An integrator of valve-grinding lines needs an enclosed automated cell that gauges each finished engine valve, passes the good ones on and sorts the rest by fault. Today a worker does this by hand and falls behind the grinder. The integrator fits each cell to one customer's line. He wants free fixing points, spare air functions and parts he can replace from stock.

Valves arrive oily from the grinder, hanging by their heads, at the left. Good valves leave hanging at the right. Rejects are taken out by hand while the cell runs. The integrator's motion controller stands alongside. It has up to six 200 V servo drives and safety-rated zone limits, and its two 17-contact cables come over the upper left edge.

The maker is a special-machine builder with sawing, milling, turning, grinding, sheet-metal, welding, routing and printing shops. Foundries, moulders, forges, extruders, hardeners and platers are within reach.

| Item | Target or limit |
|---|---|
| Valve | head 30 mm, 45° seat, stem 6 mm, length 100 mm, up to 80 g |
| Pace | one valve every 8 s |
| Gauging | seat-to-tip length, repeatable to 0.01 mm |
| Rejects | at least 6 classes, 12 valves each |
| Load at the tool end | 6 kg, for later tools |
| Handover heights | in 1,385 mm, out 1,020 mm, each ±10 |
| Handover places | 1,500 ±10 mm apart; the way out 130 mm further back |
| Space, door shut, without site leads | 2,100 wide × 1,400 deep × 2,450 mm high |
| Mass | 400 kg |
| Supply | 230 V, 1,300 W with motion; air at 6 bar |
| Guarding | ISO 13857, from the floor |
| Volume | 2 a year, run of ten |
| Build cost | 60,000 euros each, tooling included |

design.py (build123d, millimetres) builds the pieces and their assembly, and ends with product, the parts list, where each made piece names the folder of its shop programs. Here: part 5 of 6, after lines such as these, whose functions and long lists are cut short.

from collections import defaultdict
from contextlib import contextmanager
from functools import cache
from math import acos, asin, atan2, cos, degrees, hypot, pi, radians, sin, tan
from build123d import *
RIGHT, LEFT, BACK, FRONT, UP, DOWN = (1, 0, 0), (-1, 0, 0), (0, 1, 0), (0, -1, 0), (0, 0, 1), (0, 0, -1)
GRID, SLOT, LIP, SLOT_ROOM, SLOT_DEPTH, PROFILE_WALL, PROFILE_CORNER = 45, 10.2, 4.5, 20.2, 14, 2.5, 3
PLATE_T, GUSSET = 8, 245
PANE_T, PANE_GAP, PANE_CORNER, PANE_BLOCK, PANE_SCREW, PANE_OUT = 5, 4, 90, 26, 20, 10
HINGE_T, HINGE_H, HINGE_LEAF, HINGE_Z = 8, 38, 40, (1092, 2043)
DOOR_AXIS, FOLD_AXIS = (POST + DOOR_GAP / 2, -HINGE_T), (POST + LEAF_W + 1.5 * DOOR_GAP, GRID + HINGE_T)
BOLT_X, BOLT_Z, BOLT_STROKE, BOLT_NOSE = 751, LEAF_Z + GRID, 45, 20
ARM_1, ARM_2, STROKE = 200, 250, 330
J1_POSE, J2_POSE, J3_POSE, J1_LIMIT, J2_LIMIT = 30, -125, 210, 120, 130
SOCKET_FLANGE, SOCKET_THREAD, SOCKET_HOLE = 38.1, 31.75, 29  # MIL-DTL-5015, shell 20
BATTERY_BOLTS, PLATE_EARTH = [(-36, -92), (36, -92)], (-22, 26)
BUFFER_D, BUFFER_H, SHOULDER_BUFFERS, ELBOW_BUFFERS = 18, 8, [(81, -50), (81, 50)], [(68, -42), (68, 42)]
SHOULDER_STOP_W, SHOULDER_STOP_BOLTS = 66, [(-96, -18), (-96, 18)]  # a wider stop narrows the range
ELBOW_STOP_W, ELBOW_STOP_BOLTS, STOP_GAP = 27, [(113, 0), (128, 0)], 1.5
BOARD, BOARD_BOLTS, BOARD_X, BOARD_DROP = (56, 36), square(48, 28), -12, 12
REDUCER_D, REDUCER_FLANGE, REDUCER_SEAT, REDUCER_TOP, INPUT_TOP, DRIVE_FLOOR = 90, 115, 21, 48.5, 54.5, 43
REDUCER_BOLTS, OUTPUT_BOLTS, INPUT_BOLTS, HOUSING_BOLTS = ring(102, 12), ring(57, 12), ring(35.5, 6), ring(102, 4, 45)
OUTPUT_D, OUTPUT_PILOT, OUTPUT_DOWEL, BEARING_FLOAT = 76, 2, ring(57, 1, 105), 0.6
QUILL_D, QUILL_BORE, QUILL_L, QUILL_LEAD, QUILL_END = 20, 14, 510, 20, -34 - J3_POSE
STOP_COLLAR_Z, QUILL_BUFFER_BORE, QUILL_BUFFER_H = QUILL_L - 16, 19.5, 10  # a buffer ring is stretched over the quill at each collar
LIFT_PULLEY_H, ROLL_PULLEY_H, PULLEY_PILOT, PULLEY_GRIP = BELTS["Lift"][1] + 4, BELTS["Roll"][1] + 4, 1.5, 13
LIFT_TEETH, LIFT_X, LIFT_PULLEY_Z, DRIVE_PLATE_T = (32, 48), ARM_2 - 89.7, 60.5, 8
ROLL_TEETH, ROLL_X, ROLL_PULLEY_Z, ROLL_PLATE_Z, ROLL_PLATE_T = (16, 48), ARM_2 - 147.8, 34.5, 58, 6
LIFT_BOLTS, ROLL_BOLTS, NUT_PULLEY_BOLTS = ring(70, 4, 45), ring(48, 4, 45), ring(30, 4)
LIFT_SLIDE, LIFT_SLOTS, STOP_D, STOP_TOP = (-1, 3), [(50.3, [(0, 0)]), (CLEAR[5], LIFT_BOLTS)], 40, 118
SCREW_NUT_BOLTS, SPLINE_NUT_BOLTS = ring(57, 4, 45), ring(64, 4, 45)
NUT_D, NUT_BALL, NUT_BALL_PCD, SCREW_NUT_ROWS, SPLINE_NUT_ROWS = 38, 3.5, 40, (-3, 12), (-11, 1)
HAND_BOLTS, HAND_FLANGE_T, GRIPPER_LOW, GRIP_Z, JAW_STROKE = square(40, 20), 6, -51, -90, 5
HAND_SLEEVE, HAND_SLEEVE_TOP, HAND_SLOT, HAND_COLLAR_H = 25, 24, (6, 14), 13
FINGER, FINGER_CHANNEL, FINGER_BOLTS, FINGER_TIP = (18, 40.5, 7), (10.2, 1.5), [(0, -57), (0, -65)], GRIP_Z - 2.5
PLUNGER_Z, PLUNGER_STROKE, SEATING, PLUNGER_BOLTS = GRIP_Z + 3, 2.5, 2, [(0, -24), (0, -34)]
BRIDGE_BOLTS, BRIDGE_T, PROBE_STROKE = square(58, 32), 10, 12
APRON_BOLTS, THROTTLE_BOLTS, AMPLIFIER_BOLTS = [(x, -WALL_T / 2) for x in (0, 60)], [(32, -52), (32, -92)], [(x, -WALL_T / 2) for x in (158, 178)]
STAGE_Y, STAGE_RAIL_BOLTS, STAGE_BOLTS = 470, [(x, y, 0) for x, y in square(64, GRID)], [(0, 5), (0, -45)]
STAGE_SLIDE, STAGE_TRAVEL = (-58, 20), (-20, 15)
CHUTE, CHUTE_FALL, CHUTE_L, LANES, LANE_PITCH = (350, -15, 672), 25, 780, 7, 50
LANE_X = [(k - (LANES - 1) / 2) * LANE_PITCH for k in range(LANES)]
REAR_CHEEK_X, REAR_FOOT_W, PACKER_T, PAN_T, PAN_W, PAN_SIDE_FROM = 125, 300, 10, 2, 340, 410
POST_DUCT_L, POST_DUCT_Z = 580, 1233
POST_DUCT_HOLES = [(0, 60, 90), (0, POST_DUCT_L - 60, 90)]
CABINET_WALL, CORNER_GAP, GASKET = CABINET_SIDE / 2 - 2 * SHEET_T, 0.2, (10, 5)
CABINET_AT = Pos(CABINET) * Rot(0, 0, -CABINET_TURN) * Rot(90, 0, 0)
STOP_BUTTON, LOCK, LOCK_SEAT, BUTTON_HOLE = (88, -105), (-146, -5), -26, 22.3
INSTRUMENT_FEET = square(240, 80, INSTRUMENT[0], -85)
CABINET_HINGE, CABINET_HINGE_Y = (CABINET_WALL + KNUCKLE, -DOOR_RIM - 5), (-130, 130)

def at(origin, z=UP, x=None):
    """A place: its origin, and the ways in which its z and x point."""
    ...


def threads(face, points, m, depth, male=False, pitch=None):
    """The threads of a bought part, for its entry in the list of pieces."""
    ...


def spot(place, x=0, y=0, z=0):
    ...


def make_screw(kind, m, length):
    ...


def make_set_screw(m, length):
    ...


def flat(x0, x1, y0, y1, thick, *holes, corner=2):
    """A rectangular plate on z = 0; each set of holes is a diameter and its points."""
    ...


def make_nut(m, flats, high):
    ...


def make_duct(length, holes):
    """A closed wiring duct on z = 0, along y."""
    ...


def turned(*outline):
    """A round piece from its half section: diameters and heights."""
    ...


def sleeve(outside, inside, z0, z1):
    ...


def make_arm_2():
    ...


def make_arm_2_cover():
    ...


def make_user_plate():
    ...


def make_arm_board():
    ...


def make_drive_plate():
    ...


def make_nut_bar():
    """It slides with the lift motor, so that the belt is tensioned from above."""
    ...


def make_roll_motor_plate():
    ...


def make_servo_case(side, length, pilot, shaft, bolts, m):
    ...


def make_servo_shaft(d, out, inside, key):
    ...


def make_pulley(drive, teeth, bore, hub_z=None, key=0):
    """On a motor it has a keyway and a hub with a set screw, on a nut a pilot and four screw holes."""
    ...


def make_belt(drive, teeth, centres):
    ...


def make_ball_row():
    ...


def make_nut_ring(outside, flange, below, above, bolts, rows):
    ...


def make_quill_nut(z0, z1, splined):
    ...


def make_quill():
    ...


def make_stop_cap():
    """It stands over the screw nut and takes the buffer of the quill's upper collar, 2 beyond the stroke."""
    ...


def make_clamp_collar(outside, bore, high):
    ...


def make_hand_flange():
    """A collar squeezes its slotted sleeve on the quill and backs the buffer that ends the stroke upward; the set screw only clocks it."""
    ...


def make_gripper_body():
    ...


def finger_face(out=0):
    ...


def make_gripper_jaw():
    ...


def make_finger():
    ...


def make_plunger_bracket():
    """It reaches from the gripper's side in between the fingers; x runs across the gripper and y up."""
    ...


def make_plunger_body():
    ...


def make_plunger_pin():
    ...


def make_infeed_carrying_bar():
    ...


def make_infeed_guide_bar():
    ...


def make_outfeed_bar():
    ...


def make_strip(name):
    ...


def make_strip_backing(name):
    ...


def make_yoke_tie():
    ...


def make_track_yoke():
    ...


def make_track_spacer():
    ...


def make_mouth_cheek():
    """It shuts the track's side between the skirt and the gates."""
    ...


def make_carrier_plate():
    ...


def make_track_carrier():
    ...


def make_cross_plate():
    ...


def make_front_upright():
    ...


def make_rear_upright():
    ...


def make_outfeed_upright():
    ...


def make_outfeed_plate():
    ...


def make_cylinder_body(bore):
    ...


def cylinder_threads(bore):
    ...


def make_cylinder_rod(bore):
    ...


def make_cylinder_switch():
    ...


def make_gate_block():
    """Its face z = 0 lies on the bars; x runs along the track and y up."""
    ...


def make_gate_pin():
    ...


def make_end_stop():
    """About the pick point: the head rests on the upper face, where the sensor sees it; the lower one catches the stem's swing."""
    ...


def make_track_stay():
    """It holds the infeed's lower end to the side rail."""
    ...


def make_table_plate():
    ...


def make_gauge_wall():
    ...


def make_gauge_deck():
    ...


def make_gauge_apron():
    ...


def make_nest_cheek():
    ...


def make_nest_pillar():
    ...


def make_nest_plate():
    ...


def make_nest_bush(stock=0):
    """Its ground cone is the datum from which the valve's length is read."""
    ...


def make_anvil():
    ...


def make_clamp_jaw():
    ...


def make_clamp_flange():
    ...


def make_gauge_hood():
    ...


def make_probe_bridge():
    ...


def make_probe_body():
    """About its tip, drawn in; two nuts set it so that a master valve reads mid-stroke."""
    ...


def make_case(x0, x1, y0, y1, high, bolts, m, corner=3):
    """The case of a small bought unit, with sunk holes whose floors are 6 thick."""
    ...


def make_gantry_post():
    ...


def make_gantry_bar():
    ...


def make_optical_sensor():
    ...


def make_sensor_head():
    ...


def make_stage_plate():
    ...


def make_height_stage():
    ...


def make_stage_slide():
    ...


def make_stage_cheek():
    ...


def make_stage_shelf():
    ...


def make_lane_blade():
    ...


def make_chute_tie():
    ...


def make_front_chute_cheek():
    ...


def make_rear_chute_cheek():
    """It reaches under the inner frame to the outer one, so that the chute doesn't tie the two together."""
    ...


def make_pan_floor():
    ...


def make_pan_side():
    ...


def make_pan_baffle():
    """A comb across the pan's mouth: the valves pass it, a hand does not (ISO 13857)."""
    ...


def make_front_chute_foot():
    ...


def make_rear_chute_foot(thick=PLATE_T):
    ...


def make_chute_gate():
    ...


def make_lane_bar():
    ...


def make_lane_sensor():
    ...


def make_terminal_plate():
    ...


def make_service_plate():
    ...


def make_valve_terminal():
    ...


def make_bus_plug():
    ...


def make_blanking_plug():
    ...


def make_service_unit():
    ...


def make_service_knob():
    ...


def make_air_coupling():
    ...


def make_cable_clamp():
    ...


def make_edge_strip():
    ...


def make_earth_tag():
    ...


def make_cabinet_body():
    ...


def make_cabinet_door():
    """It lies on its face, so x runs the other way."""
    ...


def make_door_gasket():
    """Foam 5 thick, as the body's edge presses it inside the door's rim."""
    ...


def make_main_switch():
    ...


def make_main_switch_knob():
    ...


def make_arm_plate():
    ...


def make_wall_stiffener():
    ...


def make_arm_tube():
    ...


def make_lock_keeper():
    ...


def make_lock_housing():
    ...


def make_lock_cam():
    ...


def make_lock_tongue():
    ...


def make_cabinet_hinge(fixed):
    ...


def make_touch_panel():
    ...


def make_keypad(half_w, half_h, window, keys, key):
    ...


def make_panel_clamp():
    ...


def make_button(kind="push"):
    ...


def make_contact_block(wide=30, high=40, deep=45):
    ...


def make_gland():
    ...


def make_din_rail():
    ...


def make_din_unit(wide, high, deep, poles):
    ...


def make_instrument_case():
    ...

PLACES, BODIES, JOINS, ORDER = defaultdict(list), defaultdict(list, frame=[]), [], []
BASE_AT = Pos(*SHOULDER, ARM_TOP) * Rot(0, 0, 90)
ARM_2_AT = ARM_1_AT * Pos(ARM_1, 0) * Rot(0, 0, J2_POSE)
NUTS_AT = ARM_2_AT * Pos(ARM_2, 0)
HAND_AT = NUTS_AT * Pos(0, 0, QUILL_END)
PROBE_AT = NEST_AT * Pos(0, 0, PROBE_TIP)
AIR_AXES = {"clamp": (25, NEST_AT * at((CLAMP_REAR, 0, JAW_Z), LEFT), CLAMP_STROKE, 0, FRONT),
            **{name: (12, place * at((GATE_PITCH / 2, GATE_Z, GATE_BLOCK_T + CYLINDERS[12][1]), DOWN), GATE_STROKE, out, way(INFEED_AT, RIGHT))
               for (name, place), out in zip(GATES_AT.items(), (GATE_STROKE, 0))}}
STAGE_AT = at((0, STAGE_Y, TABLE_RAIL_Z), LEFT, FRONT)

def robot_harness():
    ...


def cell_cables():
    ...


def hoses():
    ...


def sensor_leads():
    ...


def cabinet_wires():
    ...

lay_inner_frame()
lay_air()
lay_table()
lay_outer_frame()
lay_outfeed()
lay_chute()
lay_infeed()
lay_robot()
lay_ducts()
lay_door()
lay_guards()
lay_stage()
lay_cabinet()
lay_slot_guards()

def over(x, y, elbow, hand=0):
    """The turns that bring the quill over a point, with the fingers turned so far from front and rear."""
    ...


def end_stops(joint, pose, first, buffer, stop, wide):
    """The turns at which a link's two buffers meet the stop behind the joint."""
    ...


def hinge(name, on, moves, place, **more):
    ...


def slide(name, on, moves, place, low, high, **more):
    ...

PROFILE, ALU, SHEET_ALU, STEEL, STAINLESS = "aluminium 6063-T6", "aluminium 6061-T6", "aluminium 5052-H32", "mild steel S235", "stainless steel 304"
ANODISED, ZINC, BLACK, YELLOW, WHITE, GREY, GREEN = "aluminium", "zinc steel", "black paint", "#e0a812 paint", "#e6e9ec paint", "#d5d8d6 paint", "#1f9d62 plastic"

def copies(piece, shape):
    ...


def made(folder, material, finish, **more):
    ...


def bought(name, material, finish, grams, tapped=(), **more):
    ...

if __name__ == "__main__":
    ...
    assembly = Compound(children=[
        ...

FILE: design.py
        *copies("Arm 2", make_arm_2()),  # Arm 2
        *copies("Arm 2 cover", make_arm_2_cover()),  # Arm 2 cover
        *copies("User plate", make_user_plate()),  # User plate
        *copies("Arm board", make_arm_board()),  # Arm board
        *copies("Board spacer", make_nut(3, 5.5, BOARD_DROP)),  # Board spacer
        *copies("Drive plate", make_drive_plate()),  # Drive plate
        *copies("Nut bar", make_nut_bar()),  # Nut bar
        *copies("Roll motor plate", make_roll_motor_plate()),  # Roll motor plate
        *copies("Lift motor", make_servo_case(60, 125, 50, 14, LIFT_BOLTS, 5)),  # Lift motor
        *copies("Lift motor shaft", make_servo_shaft(14, 31, 90, 5)),  # Lift motor shaft
        *copies("Roll motor", make_servo_case(42, 165, 30, 8, ROLL_BOLTS, 3)),  # Roll motor
        *copies("Roll motor shaft", make_servo_shaft(8, 28, 130, 3)),  # Roll motor shaft
        *copies("Lift motor pulley", make_pulley("Lift", LIFT_TEETH[0], 14, -3.5, 5)),  # Lift motor pulley
        *copies("Screw nut pulley", make_pulley("Lift", LIFT_TEETH[1], 22)),  # Screw nut pulley
        *copies("Roll motor pulley", make_pulley("Roll", ROLL_TEETH[0], 8, ROLL_PULLEY_H + 3.5, 3)),  # Roll motor pulley
        *copies("Spline nut pulley", make_pulley("Roll", ROLL_TEETH[1], 22)),  # Spline nut pulley
        *copies("Lift belt", make_belt("Lift", LIFT_TEETH, ARM_2 - LIFT_X)),  # Lift belt
        *copies("Roll belt", make_belt("Roll", ROLL_TEETH, ARM_2 - ROLL_X)),  # Roll belt
        *copies("Screw nut ring", make_nut_ring(48, 65, 9, 18, SCREW_NUT_BOLTS, SCREW_NUT_ROWS)),  # Screw nut ring
        *copies("Screw nut", make_quill_nut(-11, 24, False)),  # Screw nut
        *copies("Spline nut ring", make_nut_ring(56, 72, 16, 6, SPLINE_NUT_BOLTS, SPLINE_NUT_ROWS)),  # Spline nut ring
        *copies("Spline nut", make_quill_nut(-22, 12, True)),  # Spline nut
        *copies("Nut bearing ball row", make_ball_row()),  # Nut bearing ball row
        *copies("Quill", make_quill()),  # Quill
        *copies("Stop cap", make_stop_cap()),  # Stop cap
        *copies("Stop collar", make_clamp_collar(STOP_D, QUILL_D, 12)),  # Stop collar
        *copies("Quill buffer", sleeve(STOP_D, QUILL_BUFFER_BORE, 0, QUILL_BUFFER_H)),  # Quill buffer
        *copies("Hand flange", make_hand_flange()),  # Hand flange
        *copies("Hand collar", make_clamp_collar(45, HAND_SLEEVE, HAND_COLLAR_H)),  # Hand collar
        *copies("Gripper body", make_gripper_body()),  # Gripper body
        *copies("Gripper jaw", make_gripper_jaw()),  # Gripper jaw
        *copies("Finger", make_finger()),  # Finger
        *copies("Plunger bracket", make_plunger_bracket()),  # Plunger bracket
        *copies("Spring plunger body", make_plunger_body()),  # Spring plunger body
        *copies("Spring plunger pin", make_plunger_pin()),  # Spring plunger pin
        *copies("Infeed carrying bar", make_infeed_carrying_bar()),  # Infeed carrying bar
        *copies("Infeed guide bar", make_infeed_guide_bar()),  # Infeed guide bar
        *copies("Outfeed bar", make_outfeed_bar()),  # Outfeed bar
        *copies("Infeed strip", make_strip("Infeed")),  # Infeed strip
        *copies("Outfeed strip", make_strip("Outfeed")),  # Outfeed strip
        *copies("Infeed strip backing", make_strip_backing("Infeed")),  # Infeed strip backing
        *copies("Outfeed strip backing", make_strip_backing("Outfeed")),  # Outfeed strip backing
        *copies("Yoke tie", make_yoke_tie()),  # Yoke tie
        *copies("Track yoke", make_track_yoke()),  # Track yoke
        *copies("Track spacer", make_track_spacer()),  # Track spacer
        *copies("Mouth cheek", make_mouth_cheek()),  # Mouth cheek
        *copies("Carrier plate", make_carrier_plate()),  # Carrier plate
        *copies("Track carrier", make_track_carrier()),  # Track carrier
        *copies("Cross plate", make_cross_plate()),  # Cross plate
        *copies("Front upright", make_front_upright()),  # Front upright
        *copies("Rear upright", make_rear_upright()),  # Rear upright
        *copies("Outfeed upright", make_outfeed_upright()),  # Outfeed upright
        *copies("Outfeed plate", make_outfeed_plate()),  # Outfeed plate
        *copies("Cylinder 12 body", make_cylinder_body(12)),  # Cylinder 12 body
        *copies("Cylinder 12 rod", make_cylinder_rod(12)),  # Cylinder 12 rod
        *copies("Cylinder 25 body", make_cylinder_body(25)),  # Cylinder 25 body
        *copies("Cylinder 25 rod", make_cylinder_rod(25)),  # Cylinder 25 rod
        *copies("Cylinder switch", make_cylinder_switch()),  # Cylinder switch
        *copies("Gate block", make_gate_block()),  # Gate block
        *copies("Gate pin", make_gate_pin()),  # Gate pin
        *copies("End stop", make_end_stop()),  # End stop
        *copies("Pick sensor", turned((0, 0), (8, 0), (8, 44), (6, 44), (6, 50), (0, 50))),  # Pick sensor
        *copies("Sensor nut", make_nut(8, 13, 4)),  # Sensor nut
        *copies("Track stay", make_track_stay()),  # Track stay
        *copies("Table plate", make_table_plate()),  # Table plate
        *copies("Grommet", turned((29, -16), (34.9, -16), (34.9, 0), (41, 0), (40, 2), (31, 2), (29, 1))),  # Grommet
        *copies("Lead bush", turned((5, -10), (6.9, -10), (6.9, 0), (9, 0), (9, 1.5), (5, 1.5))),  # Lead bush
        *copies("Gauge wall", make_gauge_wall()),  # Gauge wall
        *copies("Gauge deck", make_gauge_deck()),  # Gauge deck
        *copies("Gauge apron", make_gauge_apron()),  # Gauge apron
        *copies("Nest cheek", make_nest_cheek()),  # Nest cheek
        *copies("Nest pillar", make_nest_pillar()),  # Nest pillar
        *copies("Nest plate", make_nest_plate()),  # Nest plate
        *copies("Nest bush", make_nest_bush()),  # Nest bush
        *copies("Anvil", make_anvil()),  # Anvil
        *copies("Clamp jaw", make_clamp_jaw()),  # Clamp jaw
        *copies("Jaw insert", sleeve(7, 6, -12, 0)),  # Jaw insert
        *copies("Clamp flange", make_clamp_flange()),  # Clamp flange
        *copies("Gauge hood", make_gauge_hood()),  # Gauge hood
        *copies("Probe", make_probe_body()),  # Probe
        *copies("Probe plunger", turned((0, -59.95), (5, -59.95), (5, -3), (10, -3), (10, 0), (0, 0))),  # Probe plunger
        *copies("Probe nut", make_nut(12, 18, 6)),  # Probe nut
        *copies("Probe bridge", make_probe_bridge()),  # Probe bridge
        *copies("Throttle block", make_case(14, 50, -100, -44, 22, THROTTLE_BOLTS, 4)),  # Throttle block
        *copies("Probe amplifier", make_case(142, 194, -24, 38, 26, AMPLIFIER_BOLTS, 5, 16)),  # Probe amplifier
        *copies("Gantry post", make_gantry_post()),  # Gantry post
        *copies("Gantry bar", make_gantry_bar()),  # Gantry bar
        *copies("Optical sensor", make_optical_sensor()),  # Optical sensor
        *copies("Optical sensor head", make_sensor_head()),  # Optical sensor head
        *copies("Stage plate", make_stage_plate()),  # Stage plate
        *copies("Height stage", make_height_stage()),  # Height stage
        *copies("Stage slide", make_stage_slide()),  # Stage slide
        *copies("Stage cheek", make_stage_cheek()),  # Stage cheek
        *copies("Stage shelf", make_stage_shelf()),  # Stage shelf
        *copies("Lane blade", make_lane_blade()),  # Lane blade
        *copies("Chute tie", make_chute_tie()),  # Chute tie
        *copies("Front chute cheek", make_front_chute_cheek()),  # Front chute cheek
        *copies("Rear chute cheek", make_rear_chute_cheek()),  # Rear chute cheek
        *copies("Front chute foot", make_front_chute_foot()),  # Front chute foot
        *copies("Rear chute foot", make_rear_chute_foot()),  # Rear chute foot
        *copies("Chute packer", make_rear_chute_foot(PACKER_T)),  # Chute packer
        *copies("Pan floor", make_pan_floor()),  # Pan floor
        *copies("Pan side", make_pan_side()),  # Pan side
        *copies("Pan baffle", make_pan_baffle()),  # Pan baffle
        *copies("Chute gate", make_chute_gate()),  # Chute gate
        *copies("Lane bar", make_lane_bar()),  # Lane bar
        *copies("Lane sensor", make_lane_sensor()),  # Lane sensor
        *copies("Terminal plate", make_terminal_plate()),  # Terminal plate
        *copies("Service plate", make_service_plate()),  # Service plate
        *copies("Valve terminal", make_valve_terminal()),  # Valve terminal
        *copies("Bus plug", make_bus_plug()),  # Bus plug
        *copies("Blanking plug", make_blanking_plug()),  # Blanking plug
        *copies("Service unit", make_service_unit()),  # Service unit
        *copies("Service knob", make_service_knob()),  # Service knob
        *copies("Air coupling", make_air_coupling()),  # Air coupling
        *copies("Post duct", make_duct(POST_DUCT_L, POST_DUCT_HOLES)),  # Post duct
        *copies("Cable clamp", make_cable_clamp()),  # Cable clamp
        *copies("Earth stud", turned((0, 0), (14, 0), (14, 1), (8, 1), (8, 12), (0, 12))),  # Earth stud
        *copies("Edge strip", make_edge_strip()),  # Edge strip
        *copies("Earth tag", make_earth_tag()),  # Earth tag
        *copies("Cabinet body", make_cabinet_body()),  # Cabinet body
        *copies("Cabinet door", make_cabinet_door()),  # Cabinet door
        *copies("Door gasket", make_door_gasket()),  # Door gasket
        *copies("Main switch", make_main_switch()),  # Main switch
        *copies("Main switch knob", make_main_switch_knob()),  # Main switch knob
        *copies("Main switch block", make_contact_block(43, 43, 30)),  # Main switch block
        *copies("Wall stiffener", make_wall_stiffener()),  # Wall stiffener
        *copies("Arm plate", make_arm_plate()),  # Arm plate
        *copies("Arm tube", make_arm_tube()),  # Arm tube
        *copies("Lock keeper", make_lock_keeper()),  # Lock keeper
        *copies("Lock housing", make_lock_housing()),  # Lock housing
        *copies("Lock cam", make_lock_cam()),  # Lock cam
        *copies("Lock tongue", make_lock_tongue()),  # Lock tongue
        *copies("Lock housing nut", make_nut(22, 27, 5)),  # Lock housing nut
        *copies("Cabinet hinge pin", make_cabinet_hinge(True)),  # Cabinet hinge pin
        *copies("Cabinet hinge eye", make_cabinet_hinge(False)),  # Cabinet hinge eye
        *copies("Touch panel", make_touch_panel()),  # Touch panel
        *copies("Touch panel keys", make_keypad(70, 66, (-58, 58, -34, 54), [(-47.5 + 19 * k, -52) for k in range(6)], 12)),  # Touch panel keys
        *copies("Touch panel screen", flat(-58, 58, -34, 54, 1, corner=0)),  # Touch panel screen
        *copies("Touch panel clamp", make_panel_clamp()),  # Touch panel clamp
        *copies("Green button", make_button()),  # Green button
        *copies("Amber button", make_button()),  # Amber button
        *copies("Blue button", make_button()),  # Blue button
        *copies("Red button", make_button()),  # Red button
        *copies("Selector switch", make_button("turn")),  # Selector switch
        *copies("Stop button", make_button("stop")),  # Stop button
        *copies("Stop collar plate", sleeve(60, BUTTON_HOLE, 0, 1.5)),  # Stop collar plate
        *copies("Legend holder", flat(-15, 15, -16, 35, 1.5, (BUTTON_HOLE, [(0, 0)]))),  # Legend holder
        *copies("Contact block", make_contact_block()),  # Contact block
        *copies("Gland", make_gland()),  # Gland
        *copies("Gland nut", make_nut(20, 26, 5)),  # Gland nut
        *copies("DIN rail", make_din_rail()),  # DIN rail
        *copies("Breaker", make_din_unit(36, 85, 75, 2)),  # Breaker
        *copies("Power supply", make_din_unit(50, 125, 120, 4)),  # Power supply
        *copies("Controller", make_din_unit(130, 100, 80, 20)),  # Controller
        *copies("Safety relay", make_din_unit(22.5, 100, 115, 4)),  # Safety relay
        *copies("Terminal row", make_din_unit(250, 50, 48, 40)),  # Terminal row
        *copies("Instrument case", make_instrument_case()),  # Instrument case
        *copies("Instrument keys", make_keypad(113, 67, (-72, 48, -45, 45), [(-103, 52), *[(x, 52 - 19 * k) for x in (-86, 62, 80, 98) for k in range(5)]], 14)),  # Instrument keys
        *copies("Instrument screen", flat(-72, 48, -45, 45, 1, corner=0)),  # Instrument screen
        *copies("Instrument socket", make_case(-15, 15, -25, 25, 10, [(0, 6)], 8, 10)),  # Instrument socket
        *copies("Clinch nut", turned((4, -0.9), (5.4, -0.9), (5.4, 0), (7.9, 0), (7.9, 2), (4, 2))),  # Clinch nut
        *copies("Nut M4", make_nut(4, 7, 3.2)),  # Nut M4
        *copies("Nut M5", make_nut(5, 8, 4.7)),  # Nut M5
        *copies("Nut M8", make_nut(8, 13, 6.8)),  # Nut M8
        *copies("Button screw M3x6", make_screw("Button", 3, 6)),  # Button screw M3x6
        *copies("Button screw M3x10", make_screw("Button", 3, 10)),  # Button screw M3x10
        *copies("Button screw M4x8", make_screw("Button", 4, 8)),  # Button screw M4x8
        *copies("Button screw M4x10", make_screw("Button", 4, 10)),  # Button screw M4x10
        *copies("Button screw M4x12", make_screw("Button", 4, 12)),  # Button screw M4x12
        *copies("Button screw M4x16", make_screw("Button", 4, 16)),  # Button screw M4x16
        *copies("Button screw M4x20", make_screw("Button", 4, 20)),  # Button screw M4x20
        *copies("Button screw M4x30", make_screw("Button", 4, 30)),  # Button screw M4x30
        *copies("Button screw M5x10", make_screw("Button", 5, 10)),  # Button screw M5x10
        *copies("Button screw M5x12", make_screw("Button", 5, 12)),  # Button screw M5x12
        *copies("Button screw M6x12", make_screw("Button", 6, 12)),  # Button screw M6x12
        *copies("Button screw M6x16", make_screw("Button", 6, 16)),  # Button screw M6x16
        *copies("Button screw M6x20", make_screw("Button", 6, 20)),  # Button screw M6x20
        *copies("Button screw M8x12", make_screw("Button", 8, 12)),  # Button screw M8x12
        *copies("Button screw M8x16", make_screw("Button", 8, 16)),  # Button screw M8x16
        *copies("Button screw M8x20", make_screw("Button", 8, 20)),  # Button screw M8x20
        *copies("Button screw M8x25", make_screw("Button", 8, 25)),  # Button screw M8x25
        *copies("Cap screw M3x14", make_screw("Cap", 3, 14)),  # Cap screw M3x14
        *copies("Cap screw M3x16", make_screw("Cap", 3, 16)),  # Cap screw M3x16
        *copies("Cap screw M3x25", make_screw("Cap", 3, 25)),  # Cap screw M3x25
        *copies("Cap screw M4x12", make_screw("Cap", 4, 12)),  # Cap screw M4x12
        *copies("Cap screw M4x16", make_screw("Cap", 4, 16)),  # Cap screw M4x16
        *copies("Cap screw M4x20", make_screw("Cap", 4, 20)),  # Cap screw M4x20
        *copies("Cap screw M4x40", make_screw("Cap", 4, 40)),  # Cap screw M4x40
        *copies("Cap screw M5x14", make_screw("Cap", 5, 14)),  # Cap screw M5x14
        *copies("Cap screw M5x16", make_screw("Cap", 5, 16)),  # Cap screw M5x16
        *copies("Cap screw M5x20", make_screw("Cap", 5, 20)),  # Cap screw M5x20
        *copies("Cap screw M5x22", make_screw("Cap", 5, 22)),  # Cap screw M5x22
        *copies("Cap screw M5x25", make_screw("Cap", 5, 25)),  # Cap screw M5x25
        *copies("Cap screw M5x45", make_screw("Cap", 5, 45)),  # Cap screw M5x45
        *copies("Cap screw M5x65", make_screw("Cap", 5, 65)),  # Cap screw M5x65
        *copies("Cap screw M6x20", make_screw("Cap", 6, 20)),  # Cap screw M6x20
        *copies("Cap screw M6x25", make_screw("Cap", 6, 25)),  # Cap screw M6x25
        *copies("Cap screw M6x30", make_screw("Cap", 6, 30)),  # Cap screw M6x30
        *copies("Cap screw M6x40", make_screw("Cap", 6, 40)),  # Cap screw M6x40
        *copies("Cap screw M6x55", make_screw("Cap", 6, 55)),  # Cap screw M6x55
        *copies("Cap screw M6x80", make_screw("Cap", 6, 80)),  # Cap screw M6x80
        *copies("Cap screw M8x25", make_screw("Cap", 8, 25)),  # Cap screw M8x25
        *copies("Cap screw M8x30", make_screw("Cap", 8, 30)),  # Cap screw M8x30
        *copies("Core screw M12x30", make_screw("Button", 12, 30)),  # Core screw M12x30
        *copies("Set screw M4x5", make_set_screw(4, 5)),  # Set screw M4x5
        *copies("Set screw M5x8", make_set_screw(5, 8)),  # Set screw M5x8
    ])

    product = {
        "name": "Enclosed gauging and sorting cell with a hanging SCARA",
        "yearly": 2,
        "pieces": {
            "Post": made("post", PROFILE, ANODISED),
            "Robot beam": made("robot_beam", PROFILE, ANODISED),
            "Long rail": made("long_rail", PROFILE, ANODISED),
            "Side rail": made("side_rail", PROFILE, ANODISED),
            "Light rail": made("light_rail", PROFILE, ANODISED),
            "Lintel": made("lintel", PROFILE, ANODISED),
            "Side sill": made("side_sill", PROFILE, ANODISED),
            "Inner leg": made("inner_leg", PROFILE, ANODISED),
            "Inner rail": made("inner_rail", PROFILE, ANODISED),
            "Left gusset": made("left_gusset", STEEL, BLACK),
            "Right gusset": made("right_gusset", STEEL, BLACK),
            "Side plate": made("side_plate", STEEL, BLACK),
            "Slot guard": made("slot_guard", SHEET_ALU, BLACK),
            "Roof": made("roof", SHEET_ALU, BLACK),
            "Large bracket": bought("die-cast corner bracket 45 x 90 for slot 10", "aluminium", "#a9a9a4 paint", 190),
            "Small bracket": bought("die-cast corner bracket 45 x 45 for slot 10", "aluminium", "#a9a9a4 paint", 70),
            "Levelling foot": bought("levelling foot M12 x 52, steel base 68, 500 kg", "steel", ZINC, 260, threads(76, [(0, 0)], 12, 52, True)),
            "Lock nut": {"bought": "ISO4032 M12"},
            "Floor bracket": bought("foundation bracket 146 x 84 for profile 45", "steel", ZINC, 560),
            "Hammer nut M8": bought("hammer nut for profile 45, slot 10, M8, steel", "mild steel", ZINC, 6.6, threads(2.5, [(0, 0)], 8, 8.5)),
            "Hammer nut M6": bought("hammer nut for profile 45, slot 10, M6, steel", "mild steel", ZINC, 8, threads(2.5, [(0, 0)], 6, 8.5)),
            "Hammer nut M5": bought("hammer nut for profile 45, slot 10, M5, steel", "mild steel", ZINC, 8.6, threads(2.5, [(0, 0)], 5, 8.5)),
            "Left pane": made("left_pane", "PC", "clear"),
            "Right pane": made("right_pane", "PC", "clear"),
            "Rear pane": made("rear_pane", "PC", "clear"),
            "Left front skirt": made("left_front_skirt", "PC", "clear"),
            "Left rear skirt": made("left_rear_skirt", "PC", "clear"),
            "Right front skirt": made("right_front_skirt", "PC", "clear"),
            "Right rear skirt": made("right_rear_skirt", "PC", "clear"),
            "Rear skirt": made("rear_skirt", "PC", "clear"),
            "Rear transom": made("rear_transom", "PC", "clear"),
            "Pane block": bought("panel mounting block for slot 10, with M6 nut", "PA6", "black plastic", 18, threads(at((0, -PANE_OUT, PANE_SCREW), FRONT), [(0, 0)], 6, 20)),
            "Door stile": made("door_stile", PROFILE, ANODISED),
            "Door rail": made("door_rail", PROFILE, ANODISED),
            "Bolt rail": made("bolt_rail", PROFILE, ANODISED),
            "Left door pane": made("left_door_pane", "PC", "clear"),
            "Right door pane": made("right_door_pane", "PC", "clear"),
            "Left glazing strip": bought("glazing strip for slot 10 and 5 mm panes, 2.84 m", "rubber", "black rubber", 400),
            "Right glazing strip": bought("glazing strip for slot 10 and 5 mm panes, 2.75 m", "rubber", "black rubber", 390),
            "Hinge pin leaf": bought("profile hinge 45/45, 180 degrees", "zinc", BLACK, 70),
            "Hinge eye leaf": bought("profile hinge 45/45, 180 degrees", "zinc", BLACK, 65),
            "Handle": bought("bow handle 118", "PA6", "black plastic", 60),
            "Door stop": made("door_stop", SHEET_ALU, ANODISED),
            "Maker plate": made("maker_plate", SHEET_ALU, "#3a3a3a paint"),
            "Rating plate": made("rating_plate", SHEET_ALU, "#3a3a3a paint"),
            "Bolt guide": bought("guard door bolt with switch tongue and ball detent", "aluminium", YELLOW, 220),
            "Bolt slider": bought("guard door bolt with switch tongue and ball detent", "aluminium", BLACK, 140),
            "Switch plate": made("switch_plate", STEEL, YELLOW),
            "Bolt keeper": made("bolt_keeper", STEEL, YELLOW),
            "Guard switch": bought("guard switch with locking, 24 V, two channels", "PA6", "black plastic", 380),
            "Guard switch lid": bought("guard switch with locking, 24 V, two channels", "PA6", "#b3202a plastic", 50),
            "Hanger plate": made("hanger_plate", STEEL, BLACK),
            "Pedestal tube": made("pedestal_tube", STEEL, BLACK),
            "Pedestal foot": made("pedestal_foot", STEEL, BLACK),
            "Drop profile": made("drop_profile", PROFILE, ANODISED),
            "Drop duct": bought("wiring duct 40 x 40 with lid, 262 long", "PVC", "black plastic", 110),
            "Junction box": bought("sensor junction box, 24 V, 8 ways", "aluminium", "#9a9c96 paint", 320),
            "Robot base": made("robot_base", "aluminium A356", WHITE),
            "Connector plate": made("connector_plate", STAINLESS, "stainless steel"),
            "Robot socket": bought("flange socket MIL-DTL-5015 size 20-29, keyed, 17 contacts, 500 V 13 A", "aluminium", "nickel", 45, threads(17, [(0, 0)], SOCKET_THREAD, 14, True, 25.4 / 18)),
            "Robot plug": bought("angled plug MIL-DTL-5015 size 20-29, keyed, 17 contacts, 500 V 13 A", "aluminium", "#3c3a36 paint", 90, threads(17, [(0, 0)], SOCKET_THREAD, 12, False, 25.4 / 18)),
            "Encoder battery": bought("encoder backup battery in its holder, lithium 3.6 V 2.6 Ah", "PA6", "black plastic", 55, threads(0, BATTERY_BOLTS, 4, 8)),
            "Ring terminal": bought("serrated ring terminal M4, 1.5 mm2", "copper", "nickel", 1.5),
            "Dowel": {"bought": "ISO2338 5x12"},
            "Diamond pin": bought("diamond locating pin, hardened, shank 5 s6 x 6, head 4.95 x 6", "bearing steel", "bright steel", 1.5),
            "Shoulder stop": made("shoulder_stop", ALU, ANODISED),
            "Elbow stop": made("elbow_stop", ALU, ANODISED),
            "Stop buffer": bought("buffer ring 18 x 8 for M8, polyurethane on a steel bush", "steel", "black rubber", 8),
            "Flow control": bought("one-way flow control M5 for 4 mm tube, throttles the exhaust", "brass", "nickel", 11, threads(0, [(0, 0)], 5, 3.5, True)),
            "Bulkhead union": bought("push-in bulkhead union M10 x 1 for 4 mm tube", "brass", "nickel", 12, threads(0, [(0, 0)], 10, 16, True, 1)),
            "Bulkhead nut": bought("thin nut M10 x 1", "brass", "nickel", 1.2, threads(3, [(0, 0)], 10, 3, False, 1)),
            "Brake button": bought("miniature push button M7 x 0.75, normally open, 24 V 1 A", "brass", "nickel", 4, threads(0, [(0, 0)], 7, 13, True, 0.75)),
            "Brake button nut": bought("thin nut M7 x 0.75", "brass", "nickel", 0.8, threads(2, [(0, 0)], 7, 2, False, 0.75)),
            "Lens": bought("amber panel lens 7", "PC", "#e0a010 plastic", 0.3),
            "Shoulder ring": made("shoulder_ring", "steel C45", "nickel"),
            "Shoulder reducer housing": bought("strain wave reducer size 25 with hollow shaft and crossed roller bearing, 80 to 1, 63 N m", "alloy steel", "grey steel", 1428),
            "Shoulder reducer output": bought("strain wave reducer size 25 with hollow shaft and crossed roller bearing, 80 to 1, 63 N m", "bearing steel", "bright steel", 475, threads(at((0, 0, -OUTPUT_PILOT), DOWN), OUTPUT_BOLTS, 4, 6)),
            "Shoulder reducer input": bought("strain wave reducer size 25 with hollow shaft and crossed roller bearing, 80 to 1, 63 N m", "alloy steel", "bright steel", 200, threads(INPUT_TOP, INPUT_BOLTS, 3, 4.5)),
            "Elbow reducer housing": bought("strain wave reducer size 25 with hollow shaft and crossed roller bearing, 50 to 1, 39 N m", "alloy steel", "grey steel", 1428),
            "Elbow reducer output": bought("strain wave reducer size 25 with hollow shaft and crossed roller bearing, 50 to 1, 39 N m", "bearing steel", "bright steel", 475, threads(at((0, 0, -OUTPUT_PILOT), DOWN), OUTPUT_BOLTS, 4, 6)),
            "Elbow reducer input": bought("strain wave reducer size 25 with hollow shaft and crossed roller bearing, 50 to 1, 39 N m", "alloy steel", "bright steel", 200, threads(INPUT_TOP, INPUT_BOLTS, 3, 4.5)),
            "Rotor shaft": made("rotor_shaft", "steel C45", "blackened steel"),
            "Motor housing": made("motor_housing", ALU, ANODISED),
            "Motor stator": bought("frameless servo motor 85 x 13, bore 51, 1.4 N m, 400 W, 200 V, 5000 rpm", "laminated silicon steel", "copper", 334),
            "Motor rotor": bought("frameless servo motor 85 x 13, bore 51, 1.4 N m, 400 W, 200 V, 5000 rpm", "steel ring with neodymium magnets", "nickel", 120),
            "Rotor bearing inner ring": {"bought": "BEARING 6805"},
            "Rotor bearing outer ring": {"bought": "BEARING 6805"},
            "Encoder ring": bought("magnetic ring for an absolute encoder, 39, bore 25", "stainless steel", "black rubber", 30),
            "Encoder head": bought("multi-turn absolute encoder read head, 17 bit and 16 bit of turns, battery-backed, 5 V 0.1 A, hollow", "PA6", "black plastic", 35),
            "Cable tube": made("cable_tube", STAINLESS, "stainless steel"),
            "Arm 1": made("arm_1", ALU, WHITE),
            "Arm 1 lid": made("arm_1_lid", SHEET_ALU, WHITE),
            "Arm 2": made("arm_2", ALU, WHITE),
            "Arm 2 cover": made("arm_2_cover", "PA12", WHITE),
            "User plate": made("user_plate", STAINLESS, "stainless steel"),
            "Arm board": made("arm_board", "FR4", "green"),
            "Board spacer": bought("hexagon standoff M3 x 12, tapped through", "brass", "nickel", 2, threads(BOARD_DROP, [(0, 0)], 3, BOARD_DROP)),
            "Drive plate": made("drive_plate", ALU, ANODISED),
            "Nut bar": made("nut_bar", STEEL, "blackened steel"),
            "Roll motor plate": made("roll_motor_plate", ALU, ANODISED),
            "Lift motor": bought("AC servo motor 200 W, 200 V, 0.64 N m, with 24 V holding brake and absolute encoder", "aluminium", BLACK, 1150),
            "Lift motor shaft": bought("AC servo motor 200 W, 200 V, 0.64 N m, with 24 V holding brake and absolute encoder", "steel", "bright steel", 200),
            "Roll motor": bought("AC servo motor 100 W, 200 V, with 5 to 1 planetary gearbox, 1.5 N m, 24 V holding brake and absolute encoder", "aluminium", BLACK, 920),
            "Roll motor shaft": bought("AC servo motor 100 W, 200 V, with 5 to 1 planetary gearbox, 1.5 N m, 24 V holding brake and absolute encoder", "steel", "bright steel", 50),
            "Lift motor pulley": bought("timing pulley HTD 3M, 32 teeth, 9 mm belt, bore 14 with keyway", "aluminium", ANODISED, 25, threads(at((12, 0, -3.5), RIGHT), [(0, 0)], 4, 5)),
            "Screw nut pulley": bought("timing pulley HTD 3M, 48 teeth, 9 mm belt, bore 22, pilot 38, four holes", "aluminium", ANODISED, 37),
            "Roll motor pulley": bought("timing pulley HTD 5M, 16 teeth, 15 mm belt, bore 8 with keyway", "aluminium", ANODISED, 23, threads(at((9, 0, ROLL_PULLEY_H + 3.5), RIGHT), [(0, 0)], 4, 5)),
            "Spline nut pulley": bought("timing pulley HTD 5M, 48 teeth, 15 mm belt, bore 22, pilot 38, four holes", "aluminium", ANODISED, 195),
            "Lift belt": bought("timing belt round-tooth 3 mm, 9 wide, endless, 300 long, 100 teeth", "rubber", "black rubber", 5.9, flexible=True),
            "Roll belt": bought("timing belt round-tooth 5 mm, 15 wide, endless, 460 long, 92 teeth", "rubber", "black rubber", 23.4, flexible=True),
            "Screw nut ring": bought("ball screw spline 20, lead 20, hollow, 510 long, with turning nuts", "bearing steel", "bright steel", 155),
            "Screw nut": bought("ball screw spline 20, lead 20, hollow, 510 long, with turning nuts", "bearing steel", "bright steel", 200, threads(at((0, 0, -11), DOWN), NUT_PULLEY_BOLTS, 3, 8)),
            "Spline nut ring": bought("ball screw spline 20, lead 20, hollow, 510 long, with turning nuts", "bearing steel", "bright steel", 255),
            "Spline nut": bought("ball screw spline 20, lead 20, hollow, 510 long, with turning nuts", "bearing steel", "bright steel", 200, threads(12, NUT_PULLEY_BOLTS, 3, 8)),
            "Nut bearing ball row": bought("ball screw spline 20, lead 20, hollow, 510 long, with turning nuts", "bearing steel", "bright steel", 5),
            "Quill": bought("ball screw spline 20, lead 20, hollow, 510 long, with turning nuts", "bearing steel", "bright steel", 600),
            "Stop cap": made("stop_cap", ALU, ANODISED),
            "Stop collar": bought("slit clamp collar 20 x 40 x 12 with screw", "steel", "blackened steel", 85),
            "Quill buffer": bought("buffer ring 40 x 10 for a shaft of 20, cellular polyurethane, 12 J", "polyurethane foam", "black rubber", 6),
            "Hand flange": made("hand_flange", ALU, ANODISED),
            "Hand collar": bought("slit clamp collar 25 x 45 x 13 with screw", "steel", "blackened steel", 105),
            "Gripper body": bought("parallel air gripper, twin piston cylinder 16, 2 x 5 stroke, 45 N", "aluminium", ANODISED, 170,
                                   threads(-HAND_FLANGE_T, HAND_BOLTS, 4, 8) + threads(at((0, -15, 0), FRONT), PLUNGER_BOLTS, 4, 9)),
            "Gripper jaw": bought("parallel air gripper, twin piston cylinder 16, 2 x 5 stroke, 45 N", "steel", "bright steel", 30, threads(finger_face(FINGER_CHANNEL[1]), FINGER_BOLTS, 3, 9)),
            "Finger": made("finger", ALU, ANODISED),
            "Plunger bracket": made("plunger_bracket", ALU, ANODISED),
            "Spring plunger body": bought("spring plunger M6 x 20, pin, socket, steel, 6 to 19 N", "mild steel", "blackened steel", 2.75, threads(0, [(0, 0)], 6, 20, True)),
            "Spring plunger pin": bought("spring plunger M6 x 20, pin, socket, steel, 6 to 19 N", "hardened steel", "hardened steel", 0.25),
            "Infeed carrying bar": made("infeed_carrying_bar", STAINLESS, "stainless steel"),
            "Infeed guide bar": made("infeed_guide_bar", STAINLESS, "stainless steel"),
            "Outfeed bar": made("outfeed_bar", STAINLESS, "stainless steel"),
            "Infeed strip": made("infeed_strip", "HDPE", GREEN),

            "Outfeed strip": made("outfeed_strip", "HDPE", GREEN),
            "Infeed strip backing": made("infeed_strip_backing", STAINLESS, "stainless steel"),
            "Outfeed strip backing": made("outfeed_strip_backing", STAINLESS, "stainless steel"),
            "Yoke tie": made("yoke_tie", ALU, BLACK),
            "Track yoke": made("track_yoke", ALU, BLACK),
            "Track spacer": made("track_spacer", ALU, ANODISED),
            "Mouth cheek": made("mouth_cheek", "HDPE", GREEN),
            "Carrier plate": made("carrier_plate", ALU, ANODISED),
            "Track carrier": made("track_carrier", PROFILE, ANODISED),
            "Cross plate": made("cross_plate", ALU, ANODISED),
            "Front upright": made("front_upright", PROFILE, ANODISED),
            "Rear upright": made("rear_upright", PROFILE, ANODISED),
            "Outfeed upright": made("outfeed_upright", PROFILE, ANODISED),
            "Outfeed plate": made("outfeed_plate", ALU, ANODISED),
            "Cylinder 12 body": bought("compact air cylinder, bore 12, stroke 15, rod stud M4, 68 N at 6 bar", "aluminium", ANODISED, 80, cylinder_threads(12)),
            "Cylinder 12 rod": bought("compact air cylinder, bore 12, stroke 15, rod stud M4, 68 N at 6 bar", "stainless steel", "stainless steel", 10, threads(66.5, [(0, 0)], 4, 12, True)),
            "Cylinder 25 body": bought("compact air cylinder, bore 25, stroke 25, rod stud M6, 295 N at 6 bar", "aluminium", ANODISED, 183, cylinder_threads(25)),
            "Cylinder 25 rod": bought("compact air cylinder, bore 25, stroke 25, rod stud M6, 295 N at 6 bar", "stainless steel", "stainless steel", 37, threads(82, [(0, 0)], 6, 12, True)),
            "Cylinder switch": bought("magnetic cylinder sensor with groove clip, 24 V", "PA6", "black plastic", 1),
            "Gate block": made("gate_block", ALU, ANODISED),
            "Gate pin": made("gate_pin", STAINLESS, "stainless steel"),
            "End stop": made("end_stop", "acetal (POM)", GREEN),
            "Pick sensor": bought("inductive sensor M8 x 1, non-flush, 4 mm, 24 V", "stainless steel", "stainless steel", 12, threads(44, [(0, 0)], 8, 44, True, 1)),
            "Sensor nut": {"bought": "ISO4035 M8x1"},
            "Track stay": made("track_stay", ALU, ANODISED),
            "Table plate": made("table_plate", ALU, ANODISED),
            "Grommet": bought("rubber cable bush for a 35 mm hole, 16 long", "rubber", "black rubber", 7),
            "Lead bush": bought("silicone grommet for a 7 mm hole, 10 long", "rubber", "black rubber", 0.3),
            "Gauge wall": made("gauge_wall", ALU, ANODISED),
            "Gauge deck": made("gauge_deck", ALU, ANODISED),
            "Gauge apron": made("gauge_apron", ALU, ANODISED),
            "Nest cheek": made("nest_cheek", "HDPE", GREEN),
            "Nest pillar": made("nest_pillar", STAINLESS, "stainless steel"),
            "Nest plate": made("nest_plate", STEEL, "blackened steel"),
            "Nest bush": made("nest_bush", "alloy steel 42CrMo4", "blackened steel"),
            "Anvil": made("anvil", "alloy steel 42CrMo4", "blackened steel"),
            "Clamp jaw": made("clamp_jaw", "acetal (POM)", "#e8e0c8 plastic"),
            "Jaw insert": {"bought": "INSERT M6x12"},
            "Clamp flange": made("clamp_flange", ALU, ANODISED),
            "Gauge hood": made("gauge_hood", "HDPE", GREEN),
            "Probe": bought("length probe M12 x 1 with built-in air cylinder and return spring, 12 stroke, 0.001 mm, 2 N", "stainless steel", "stainless steel", 120, threads(-6, [(0, 0)], 12, 36, True, 1)),
            "Probe plunger": bought("length probe M12 x 1 with built-in air cylinder and return spring, 12 stroke, 0.001 mm, 2 N", "stainless steel", "stainless steel", 10),
            "Probe nut": {"bought": "ISO4035 M12x1"},
            "Probe bridge": made("probe_bridge", STEEL, "blackened steel"),
            "Throttle block": bought("pressure regulator with one-way flow control for 4 mm tube, set to 1.5 bar", "PA6", "black plastic", 45),
            "Probe amplifier": bought("probe amplifier, 24 V", "PA6", "#b9bab2 plastic", 90),
            "Gantry post": made("gantry_post", ALU, ANODISED),
            "Gantry bar": made("gantry_bar", ALU, ANODISED),
            "Optical sensor": bought("laser sensor 18 with swivel head and background suppression, range 500, 24 V", "PA6", "black plastic", 12, threads(at((0, 0, 0), DOWN), [(0, 0)], 4, 12)),
            "Optical sensor head": bought("laser sensor 18 with swivel head and background suppression, range 500, 24 V", "PC", "#8a2424 plastic", 2),
            "Stage plate": made("stage_plate", ALU, ANODISED),
            "Height stage": bought("dovetail stage with self-locking lead screw, 35 travel", "aluminium", ANODISED, 600),
            "Stage slide": bought("dovetail stage with self-locking lead screw, 35 travel", "aluminium", ANODISED, 350, threads(62, STAGE_BOLTS, 5, 12)),
            "Stage cheek": made("stage_cheek", ALU, ANODISED),
            "Stage shelf": made("stage_shelf", ALU, ANODISED),
            "Lane blade": made("lane_blade", STEEL, "blackened steel"),
            "Chute tie": made("chute_tie", STEEL, "blackened steel"),
            "Front chute cheek": made("front_chute_cheek", STEEL, "blackened steel"),
            "Rear chute cheek": made("rear_chute_cheek", STEEL, "blackened steel"),
            "Front chute foot": made("front_chute_foot", STEEL, "blackened steel"),
            "Rear chute foot": made("rear_chute_foot", STEEL, "blackened steel"),
            "Chute packer": made("chute_packer", ALU, ANODISED),
            "Pan floor": made("pan_floor", STEEL, "blackened steel"),
            "Pan side": made("pan_side", STEEL, "blackened steel"),
            "Pan baffle": made("pan_baffle", STEEL, "blackened steel"),
            "Chute gate": made("chute_gate", ALU, ANODISED),
            "Lane bar": made("lane_bar", ALU, ANODISED),
            "Lane sensor": bought("optical block sensor with background suppression, range 30, 24 V", "PA6", "black plastic", 35),
            "Terminal plate": made("terminal_plate", ALU, ANODISED),
            "Service plate": made("service_plate", ALU, ANODISED),
            "Valve terminal": bought("valve terminal with bus node, 32 inputs and seven 5/2 valves, five outlets plugged, 24 V", "aluminium", "#c9cbc6 paint", 1700),
            "Bus plug": bought("valve terminal with bus node, 32 inputs and seven 5/2 valves, five outlets plugged, 24 V", "PA6", "black plastic", 50),
            "Blanking plug": bought("valve terminal with bus node, 32 inputs and seven 5/2 valves, five outlets plugged, 24 V", "PA6", "black plastic", 0.4),
            "Service unit": bought("air service unit G1/4: shut-off, filter regulator, 24 V dump valve, pressure switch", "aluminium", "#c4c7cb paint", 1900),
            "Service knob": bought("air service unit G1/4: shut-off, filter regulator, 24 V dump valve, pressure switch", "PA6", "black plastic", 80),
            "Air coupling": bought("air service unit G1/4: shut-off, filter regulator, 24 V dump valve, pressure switch", "PA6", "black plastic", 25),
            "Post duct": bought("wiring duct 40 x 40 with lid, 580 long", "PVC", "black plastic", 240),
            "Cable clamp": bought("cable clamp for 6 to 14 mm, for slot 10", "PA6", "black plastic", 18),
            "Earth stud": bought("flanged weld stud M8 x 12", "steel", "copper", 5.5, threads(12, [(0, 0)], 8, 11, True)),
            "Edge strip": bought("rubber edge strip for 8 mm plate, 560 long", "rubber", "black rubber", 40),
            "Earth tag": bought("serrated earth tag for M8, 6 mm2", "copper", "nickel", 12),
            "Cabinet body": made("cabinet_body", "steel DC01", GREY),
            "Cabinet door": made("cabinet_door", "steel DC01", GREY),
            "Door gasket": bought("self-adhesive foam gasket 10 x 7, 1.55 m", "rubber", "black rubber", 20),
            "Main switch": bought("main switch head 22, lockable, IP65", "PA6", "#f0d020 plastic", 25, threads(0, [(0, 0)], 22, 16, True, 1.5)),
            "Main switch knob": bought("main switch head 22, lockable, IP65", "PA6", "#d42a3a plastic", 12),
            "Main switch block": bought("two-pole switch block with ring nut, 230 V 16 A", "PA6", "black plastic", 60, threads(0, [(0, 0)], 22, 16, False, 1.5)),
            "Wall stiffener": made("wall_stiffener", STEEL, GREY),
            "Arm plate": made("arm_plate", STEEL, ZINC),
            "Arm tube": made("arm_tube", STEEL, ZINC),
            "Lock keeper": made("lock_keeper", "steel DC01", GREY),
            "Lock housing": bought("quarter-turn cabinet lock with double-bit insert and detent", "PA6", "black plastic", 16, threads(0, [(0, 0)], 22, 12, True, 1.5)),
            "Lock cam": bought("quarter-turn cabinet lock with double-bit insert and detent", "zinc", BLACK, 40, threads(at((0, 0, LOCK_SEAT - 2.8), DOWN), [(0, 0)], 5, 10)),
            "Lock tongue": bought("tongue 42 for a quarter-turn lock", "steel", ZINC, 20),
            "Lock housing nut": bought("thin nut M22 x 1.5", "steel", ZINC, 10, threads(5, [(0, 0)], 22, 5, False, 1.5)),
            "Cabinet hinge pin": bought("cabinet hinge 50", "steel", GREY, 20),
            "Cabinet hinge eye": bought("cabinet hinge 50", "steel", GREY, 5.5),
            "Touch panel": bought("touch panel 5.7 inch with six keys, 24 V 0.4 A", "ABS", "#a9adb5 plastic", 900),
            "Touch panel keys": bought("touch panel 5.7 inch with six keys, 24 V 0.4 A", "PC", "#9fcfcf plastic", 20),
            "Touch panel screen": bought("touch panel 5.7 inch with six keys, 24 V 0.4 A", "glass", "#cfe2f7 plastic", 25),
            "Touch panel clamp": bought("mounting clip frame for a 197 x 141 cut-out", "PA6", "black plastic", 55),
            "Green button": bought("lit push button 22, green, 24 V", "PC", "#19b58a plastic", 18, threads(0, [(0, 0)], 22, 16, True, 1.5)),
            "Amber button": bought("lit push button 22, amber, 24 V", "PC", "#e0a010 plastic", 18, threads(0, [(0, 0)], 22, 16, True, 1.5)),
            "Blue button": bought("lit push button 22, blue, 24 V", "PC", "#2a9be6 plastic", 18, threads(0, [(0, 0)], 22, 16, True, 1.5)),
            "Red button": bought("lit push button 22, red, 24 V", "PC", "#d42a3a plastic", 18, threads(0, [(0, 0)], 22, 16, True, 1.5)),
            "Selector switch": bought("selector head 22, manual or automatic", "PA6", "black plastic", 18, threads(0, [(0, 0)], 22, 16, True, 1.5)),
            "Stop button": bought("emergency stop head 40, latching", "PA6", "#d42a3a plastic", 40, threads(0, [(0, 0)], 22, 16, True, 1.5)),
            "Stop collar plate": bought("yellow backing disc 60 for a stop button", "PA6", "#f0d020 plastic", 4),
            "Legend holder": bought("legend holder 30 x 51", "PA6", "#55585a plastic", 2),
            "Contact block": bought("holder with ring nut and two contacts, 24 V 6 A", "PA6", "black plastic", 35, threads(0, [(0, 0)], 22, 16, False, 1.5)),
            "Gland": bought("gland M20 x 1.5 for cables of 5 to 10", "PA6", "#c8cac8 plastic", 10, threads(0, [(0, 0)], 20, 10, True, 1.5)),
            "Gland nut": bought("gland nut M20 x 1.5", "PA6", "#c8cac8 plastic", 2, threads(5, [(0, 0)], 20, 5, False, 1.5)),
            "DIN rail": bought("top-hat rail 35 x 7.5, 340 long", "steel", ZINC, 120),
            "Breaker": bought("two-pole breaker, 230 V 6 A, with rail clip", "PA6", "#e4e4e0 plastic", 220),
            "Power supply": bought("power supply 230 V to 24 V 5 A, with rail clip", "aluminium", ANODISED, 600),
            "Controller": bought("programmable controller, 24 V 0.5 A, with bus master and rail clip", "ABS", "#4a5058 plastic", 560),
            "Safety relay": bought("two-channel safety relay, 24 V, with rail clip", "PA6", "#f0d020 plastic", 190),
            "Terminal row": bought("row of 40 terminals, 2.5 mm2, each with its rail clip", "PA6", "#9a9c9c plastic", 400),
            "Instrument case": bought("gauging instrument with screen and keypad, 24 V 1 A", "ABS", GREY, 3200, threads(at((0, CABINET_WALL, 0), FRONT), INSTRUMENT_FEET, 5, 12)),
            "Instrument keys": bought("gauging instrument with screen and keypad, 24 V 1 A", "PC", "#9aa5ae plastic", 50),
            "Instrument screen": bought("gauging instrument with screen and keypad, 24 V 1 A", "glass", "#d9d25a plastic", 27),
            "Instrument socket": bought("gauging instrument with screen and keypad, 24 V 1 A", "PA6", "black plastic", 14),
            "Clinch nut": {"bought": "CLINCH M4"},
            "Nut M4": {"bought": "ISO4032 M4"},
            "Nut M5": {"bought": "ISO4032 M5"},
            "Nut M8": {"bought": "ISO4032 M8"},
            "Button screw M3x6": {"bought": "ISO7380 M3x6", "finish": ZINC},
            "Button screw M3x10": {"bought": "ISO7380 M3x10", "finish": ZINC},
            "Button screw M4x8": {"bought": "ISO7380 M4x8", "finish": ZINC},
            "Button screw M4x10": {"bought": "ISO7380 M4x10", "finish": ZINC},
            "Button screw M4x12": {"bought": "ISO7380 M4x12", "finish": ZINC},
            "Button screw M4x16": {"bought": "ISO7380 M4x16", "finish": ZINC},
            "Button screw M4x20": {"bought": "ISO7380 M4x20", "finish": ZINC},
            "Button screw M4x30": {"bought": "ISO7380 M4x30", "finish": ZINC},
            "Button screw M5x10": {"bought": "ISO7380 M5x10", "finish": ZINC},
            "Button screw M5x12": {"bought": "ISO7380 M5x12", "finish": ZINC},
            "Button screw M6x12": {"bought": "ISO7380 M6x12", "finish": ZINC},
            "Button screw M6x16": {"bought": "ISO7380 M6x16", "finish": ZINC},
            "Button screw M6x20": {"bought": "ISO7380 M6x20", "finish": ZINC},
            "Button screw M8x12": {"bought": "ISO7380 M8x12", "finish": ZINC},
            "Button screw M8x16": {"bought": "ISO7380 M8x16", "finish": ZINC},
            "Button screw M8x20": {"bought": "ISO7380 M8x20", "finish": ZINC},
            "Button screw M8x25": {"bought": "ISO7380 M8x25", "finish": ZINC},
            "Cap screw M3x14": {"bought": "ISO4762 M3x14", "finish": ZINC},
            "Cap screw M3x16": {"bought": "ISO4762 M3x16", "finish": ZINC},
            "Cap screw M3x25": {"bought": "ISO4762 M3x25", "finish": ZINC},
            "Cap screw M4x12": {"bought": "ISO4762 M4x12", "finish": ZINC},
            "Cap screw M4x16": {"bought": "ISO4762 M4x16", "finish": ZINC},
            "Cap screw M4x20": {"bought": "ISO4762 M4x20", "finish": ZINC},
            "Cap screw M4x40": {"bought": "ISO4762 M4x40", "finish": ZINC},
            "Cap screw M5x14": {"bought": "ISO4762 M5x14", "finish": ZINC},
            "Cap screw M5x16": {"bought": "ISO4762 M5x16", "finish": ZINC},
            "Cap screw M5x20": {"bought": "ISO4762 M5x20", "finish": ZINC},
            "Cap screw M5x22": {"bought": "ISO4762 M5x22", "finish": ZINC},
            "Cap screw M5x25": {"bought": "ISO4762 M5x25", "finish": ZINC},
            "Cap screw M5x45": {"bought": "ISO4762 M5x45", "finish": ZINC},
            "Cap screw M5x65": {"bought": "ISO4762 M5x65", "finish": ZINC},
            "Cap screw M6x20": {"bought": "ISO4762 M6x20", "finish": ZINC},
            "Cap screw M6x25": {"bought": "ISO4762 M6x25", "finish": ZINC},
            "Cap screw M6x30": {"bought": "ISO4762 M6x30", "finish": ZINC},
            "Cap screw M6x40": {"bought": "ISO4762 M6x40", "finish": ZINC},
            "Cap screw M6x55": {"bought": "ISO4762 M6x55", "finish": ZINC},
            "Cap screw M6x80": {"bought": "ISO4762 M6x80", "finish": ZINC},
            "Cap screw M8x25": {"bought": "ISO4762 M8x25", "finish": ZINC},
            "Cap screw M8x30": {"bought": "ISO4762 M8x30", "finish": ZINC},
            "Core screw M12x30": bought("core screw M12 x 30 for slot 10, low head", "steel", ZINC, 33, threads(-LIP, [(0, 0)], 12, 30 - LIP, True)),
            "Set screw M4x5": {"bought": "ISO4026 M4x5"},
            "Set screw M5x8": {"bought": "ISO4026 M5x8"},
        },
        "bodies": BODIES,
        "joins": JOINS,
        "order": ORDER,
        "joints": [
            # J1 and J2 meet their buffers 2 degrees beyond these ranges. Inside the guards J1 reaches each end only with the elbow bent toward the rear:
            # the robot controller's safety-rated zone limit (ISO 10218-1) stops the arm short of panes, gantry and base.
            hinge("J1", "frame", "arm 1", BASE_AT, range=[-J1_LIMIT - J1_POSE, J1_LIMIT - J1_POSE], after={"J3": J3_POSE, "J2": 60}),
            hinge("J2", "arm 1", "arm 2", ARM_2_AT, range=[-J2_LIMIT - J2_POSE, J2_LIMIT - J2_POSE], after={"J3": J3_POSE}),
            hinge("J4", "arm 2", "spline nut", NUTS_AT, range=[-360, 360]),
            slide("J3", "spline nut", "quill", NUTS_AT, J3_POSE - STROKE, J3_POSE, after=over(CHUTE[0] + LANE_X[2], 520, 1)),
            hinge("shoulder rotor", "frame", "shoulder rotor", BASE_AT),
            hinge("elbow rotor", "arm 2", "elbow rotor", ARM_2_AT),
            hinge("screw nut", "arm 2", "screw nut", NUTS_AT),
            hinge("lift rotor", "arm 2", "lift rotor", ARM_2_AT * Pos(LIFT_X, 0)),
            hinge("roll rotor", "arm 2", "roll rotor", ARM_2_AT * Pos(ROLL_X, 0)),
            slide("near jaw", "quill", "near jaw", HAND_AT * at((0, 0, GRIPPER_LOW + 7), RIGHT), 0, JAW_STROKE),
            slide("far jaw", "quill", "far jaw", HAND_AT * at((0, 0, GRIPPER_LOW + 7), LEFT), 0, JAW_STROKE),
            hinge("door", "frame", "left leaf", at((*DOOR_AXIS, HINGE_Z[0]), DOWN), range=[0, 180], after={"bolt": BOLT_STROKE}),
            hinge("door fold", "left leaf", "right leaf", Pos(*FOLD_AXIS, HINGE_Z[0]), range=[0, 180], after={"bolt": BOLT_STROKE, "door": 120}),
            slide("bolt", "right leaf", "bolt", at((BOLT_X, -14, BOLT_Z), LEFT), 0, BOLT_STROKE),
            *[slide(name, "frame", name, place, -out, stroke - out) for name, (_, place, stroke, out, _) in AIR_AXES.items()],
            slide("probe", "frame", "probe", PROBE_AT, 0, PROBE_STROKE),
            slide("plunger", "quill", "plunger", HAND_AT * Pos(0, 0, PLUNGER_Z), 0, PLUNGER_STROKE),
            slide("stage", "frame", "stage", STAGE_AT * at((0, 0, PLATE_T + 22), BACK), *STAGE_TRAVEL, holds_by=["Height stage-1", "Stage slide-1"]),
            hinge("cabinet door", "frame", "cabinet door", CABINET_AT * at((CABINET_HINGE[0], 0, CABINET_HINGE[1]), BACK), range=[0, 176], after={"lock": 90}),
            hinge("lock", "cabinet door", "lock", CABINET_AT * Pos(*LOCK), range=[0, 90], holds_by=["Lock housing-1", "Lock cam-1"]),
        ],
        "stops": [*end_stops("J1", J1_POSE, 1, SHOULDER_BUFFERS[1], "Shoulder stop-1", SHOULDER_STOP_W), *end_stops("J2", J2_POSE, 3, ELBOW_BUFFERS[1], "Elbow stop-1", ELBOW_STOP_W)],
        "couples": [
            {"follows": "shoulder rotor", "drive": "J1", "ratio": -80, "between": ["Shoulder reducer input-1", "Shoulder reducer output-1"], "unit": True},
            {"follows": "elbow rotor", "drive": "J2", "ratio": 50, "between": ["Elbow reducer input-1", "Elbow reducer output-1"], "unit": True},
            {"follows": "screw nut", "drive": "J3", "ratio": -360 / QUILL_LEAD, "between": ["Screw nut-1", "Quill-1"], "unit": True},  # it also turns one to one with J4
            {"follows": "lift rotor", "drive": "screw nut", "between": ["Lift motor pulley-1", "Screw nut pulley-1"], "belt": "Lift belt-1"},
            {"follows": "roll rotor", "drive": "J4", "between": ["Roll motor pulley-1", "Spline nut pulley-1"], "belt": "Roll belt-1"},
        ],
        "drives": [
            {"joint": "J1", "by": ["Motor stator-1", "Motor rotor-1"], "rated": 63, "peak": 137, "speed": 375},
            {"joint": "J2", "by": ["Motor stator-2", "Motor rotor-2"], "rated": 39, "peak": 98, "speed": 600},
            {"joint": "J3", "by": ["Lift motor-1", "Lift motor shaft-1"], "rated": 270, "peak": 800, "speed": 1100, "brake": True, "with": "J4"},
            {"joint": "J4", "by": ["Roll motor-1", "Roll motor shaft-1"], "rated": 4.3, "peak": 12, "speed": 2000, "brake": True},  # its belt pulls 113 N, 314 at peak
            {"joint": "near jaw", "by": ["Gripper body-1", "Gripper jaw-1"], "rated": 45, "peak": 45, "speed": 50},
            {"joint": "far jaw", "by": ["Gripper body-1", "Gripper jaw-2"], "rated": 45, "peak": 45, "speed": 50},  # one valve moves both jaws together
            {"joint": "lower gate", "by": ["Cylinder 12 body-1", "Cylinder 12 rod-1"], "rated": 51, "peak": 68, "speed": 100},
            {"joint": "upper gate", "by": ["Cylinder 12 body-2", "Cylinder 12 rod-2"], "rated": 51, "peak": 68, "speed": 100},
            {"joint": "probe", "by": ["Probe-1", "Probe plunger-1"], "rated": 2, "peak": 2, "speed": 40},
            {"joint": "clamp", "by": ["Cylinder 25 body-1", "Cylinder 25 rod-1"], "rated": 245, "peak": 295, "speed": 100},
        ],
        "tools": [{"on": "Quill-1", "at": spot(HAND_AT), "payload_kg": 6}],
        # Supply rails
        #   230 V 6 A: black mains lead over the left side plate, gland 2, terminal row, main switch, two-pole breaker, power supply.
        #   Earth: the row, a stud each on cabinet and door, the outer frame's tag and a strap to the inner frame. In the robot a wire runs from the power socket
        #     to the connector plate, both motor housings and both arms; lift and roll motor have theirs in their leads.
        #   24 V 5 A: power supply to the row; controller 0.5 A, panel 0.4 A, instrument 1 A, valve terminal with sensors 1.3 A, safety relay with guard lock 0.5 A.
        #   200 V three-phase, 9 A peak a motor, and 24 V 0.7 A and 5 V 0.4 A: the robot controller, which stands in a cabinet of its own and is left out.
        #   3.6 V: the battery in the robot's base, which keeps the four encoders counting turns while the power is off.
        #   Air, 6 bar: blue hose from the right, service unit, valve terminal.
        # Loads
        #   Shoulder, elbow, lift and roll motor: the robot controller's four servo drivers, by the thick black cable, the left plug (12 contacts, 1 for earth) and a lead each.
        #   Lift and roll brake and supply lamp: its brake output and 24 V, by the same plug (3 contacts) and the arm board, whose button frees both brakes by hand.
        #   Four encoders: its encoder inputs, by the thin black cable, the right plug, which is keyed otherwise, and a lead each.
        #   Gripper, two gates and clamp: four valves of the terminal, two blue tubes each; the probe: a fifth, by its regulator, with the other outlet plugged. The terminal hangs on the violet bus.
        #   Cylinder switches, pick sensor, optical sensors (queue, nest, set-down place), lane sensors and pressure switch: the terminal's inputs, a lead each.
        #     The controller counts each lane full, and starts again when its sensor sees it emptied. Handshake signals: the junction box.
        #   Probe: its amplifier, then the beige cables by the row to the instrument. Buttons and panel: the controller, by the door's loom.
        #   Stop button and guard switch: two channels each into the safety relay, which cuts the servo drivers (grey cable from gland 5) and the dump valve (gland 9). The green cable is the network.
        "cables": [*robot_harness(), *cell_cables(), *hoses(), *sensor_leads(), *cabinet_wires()],
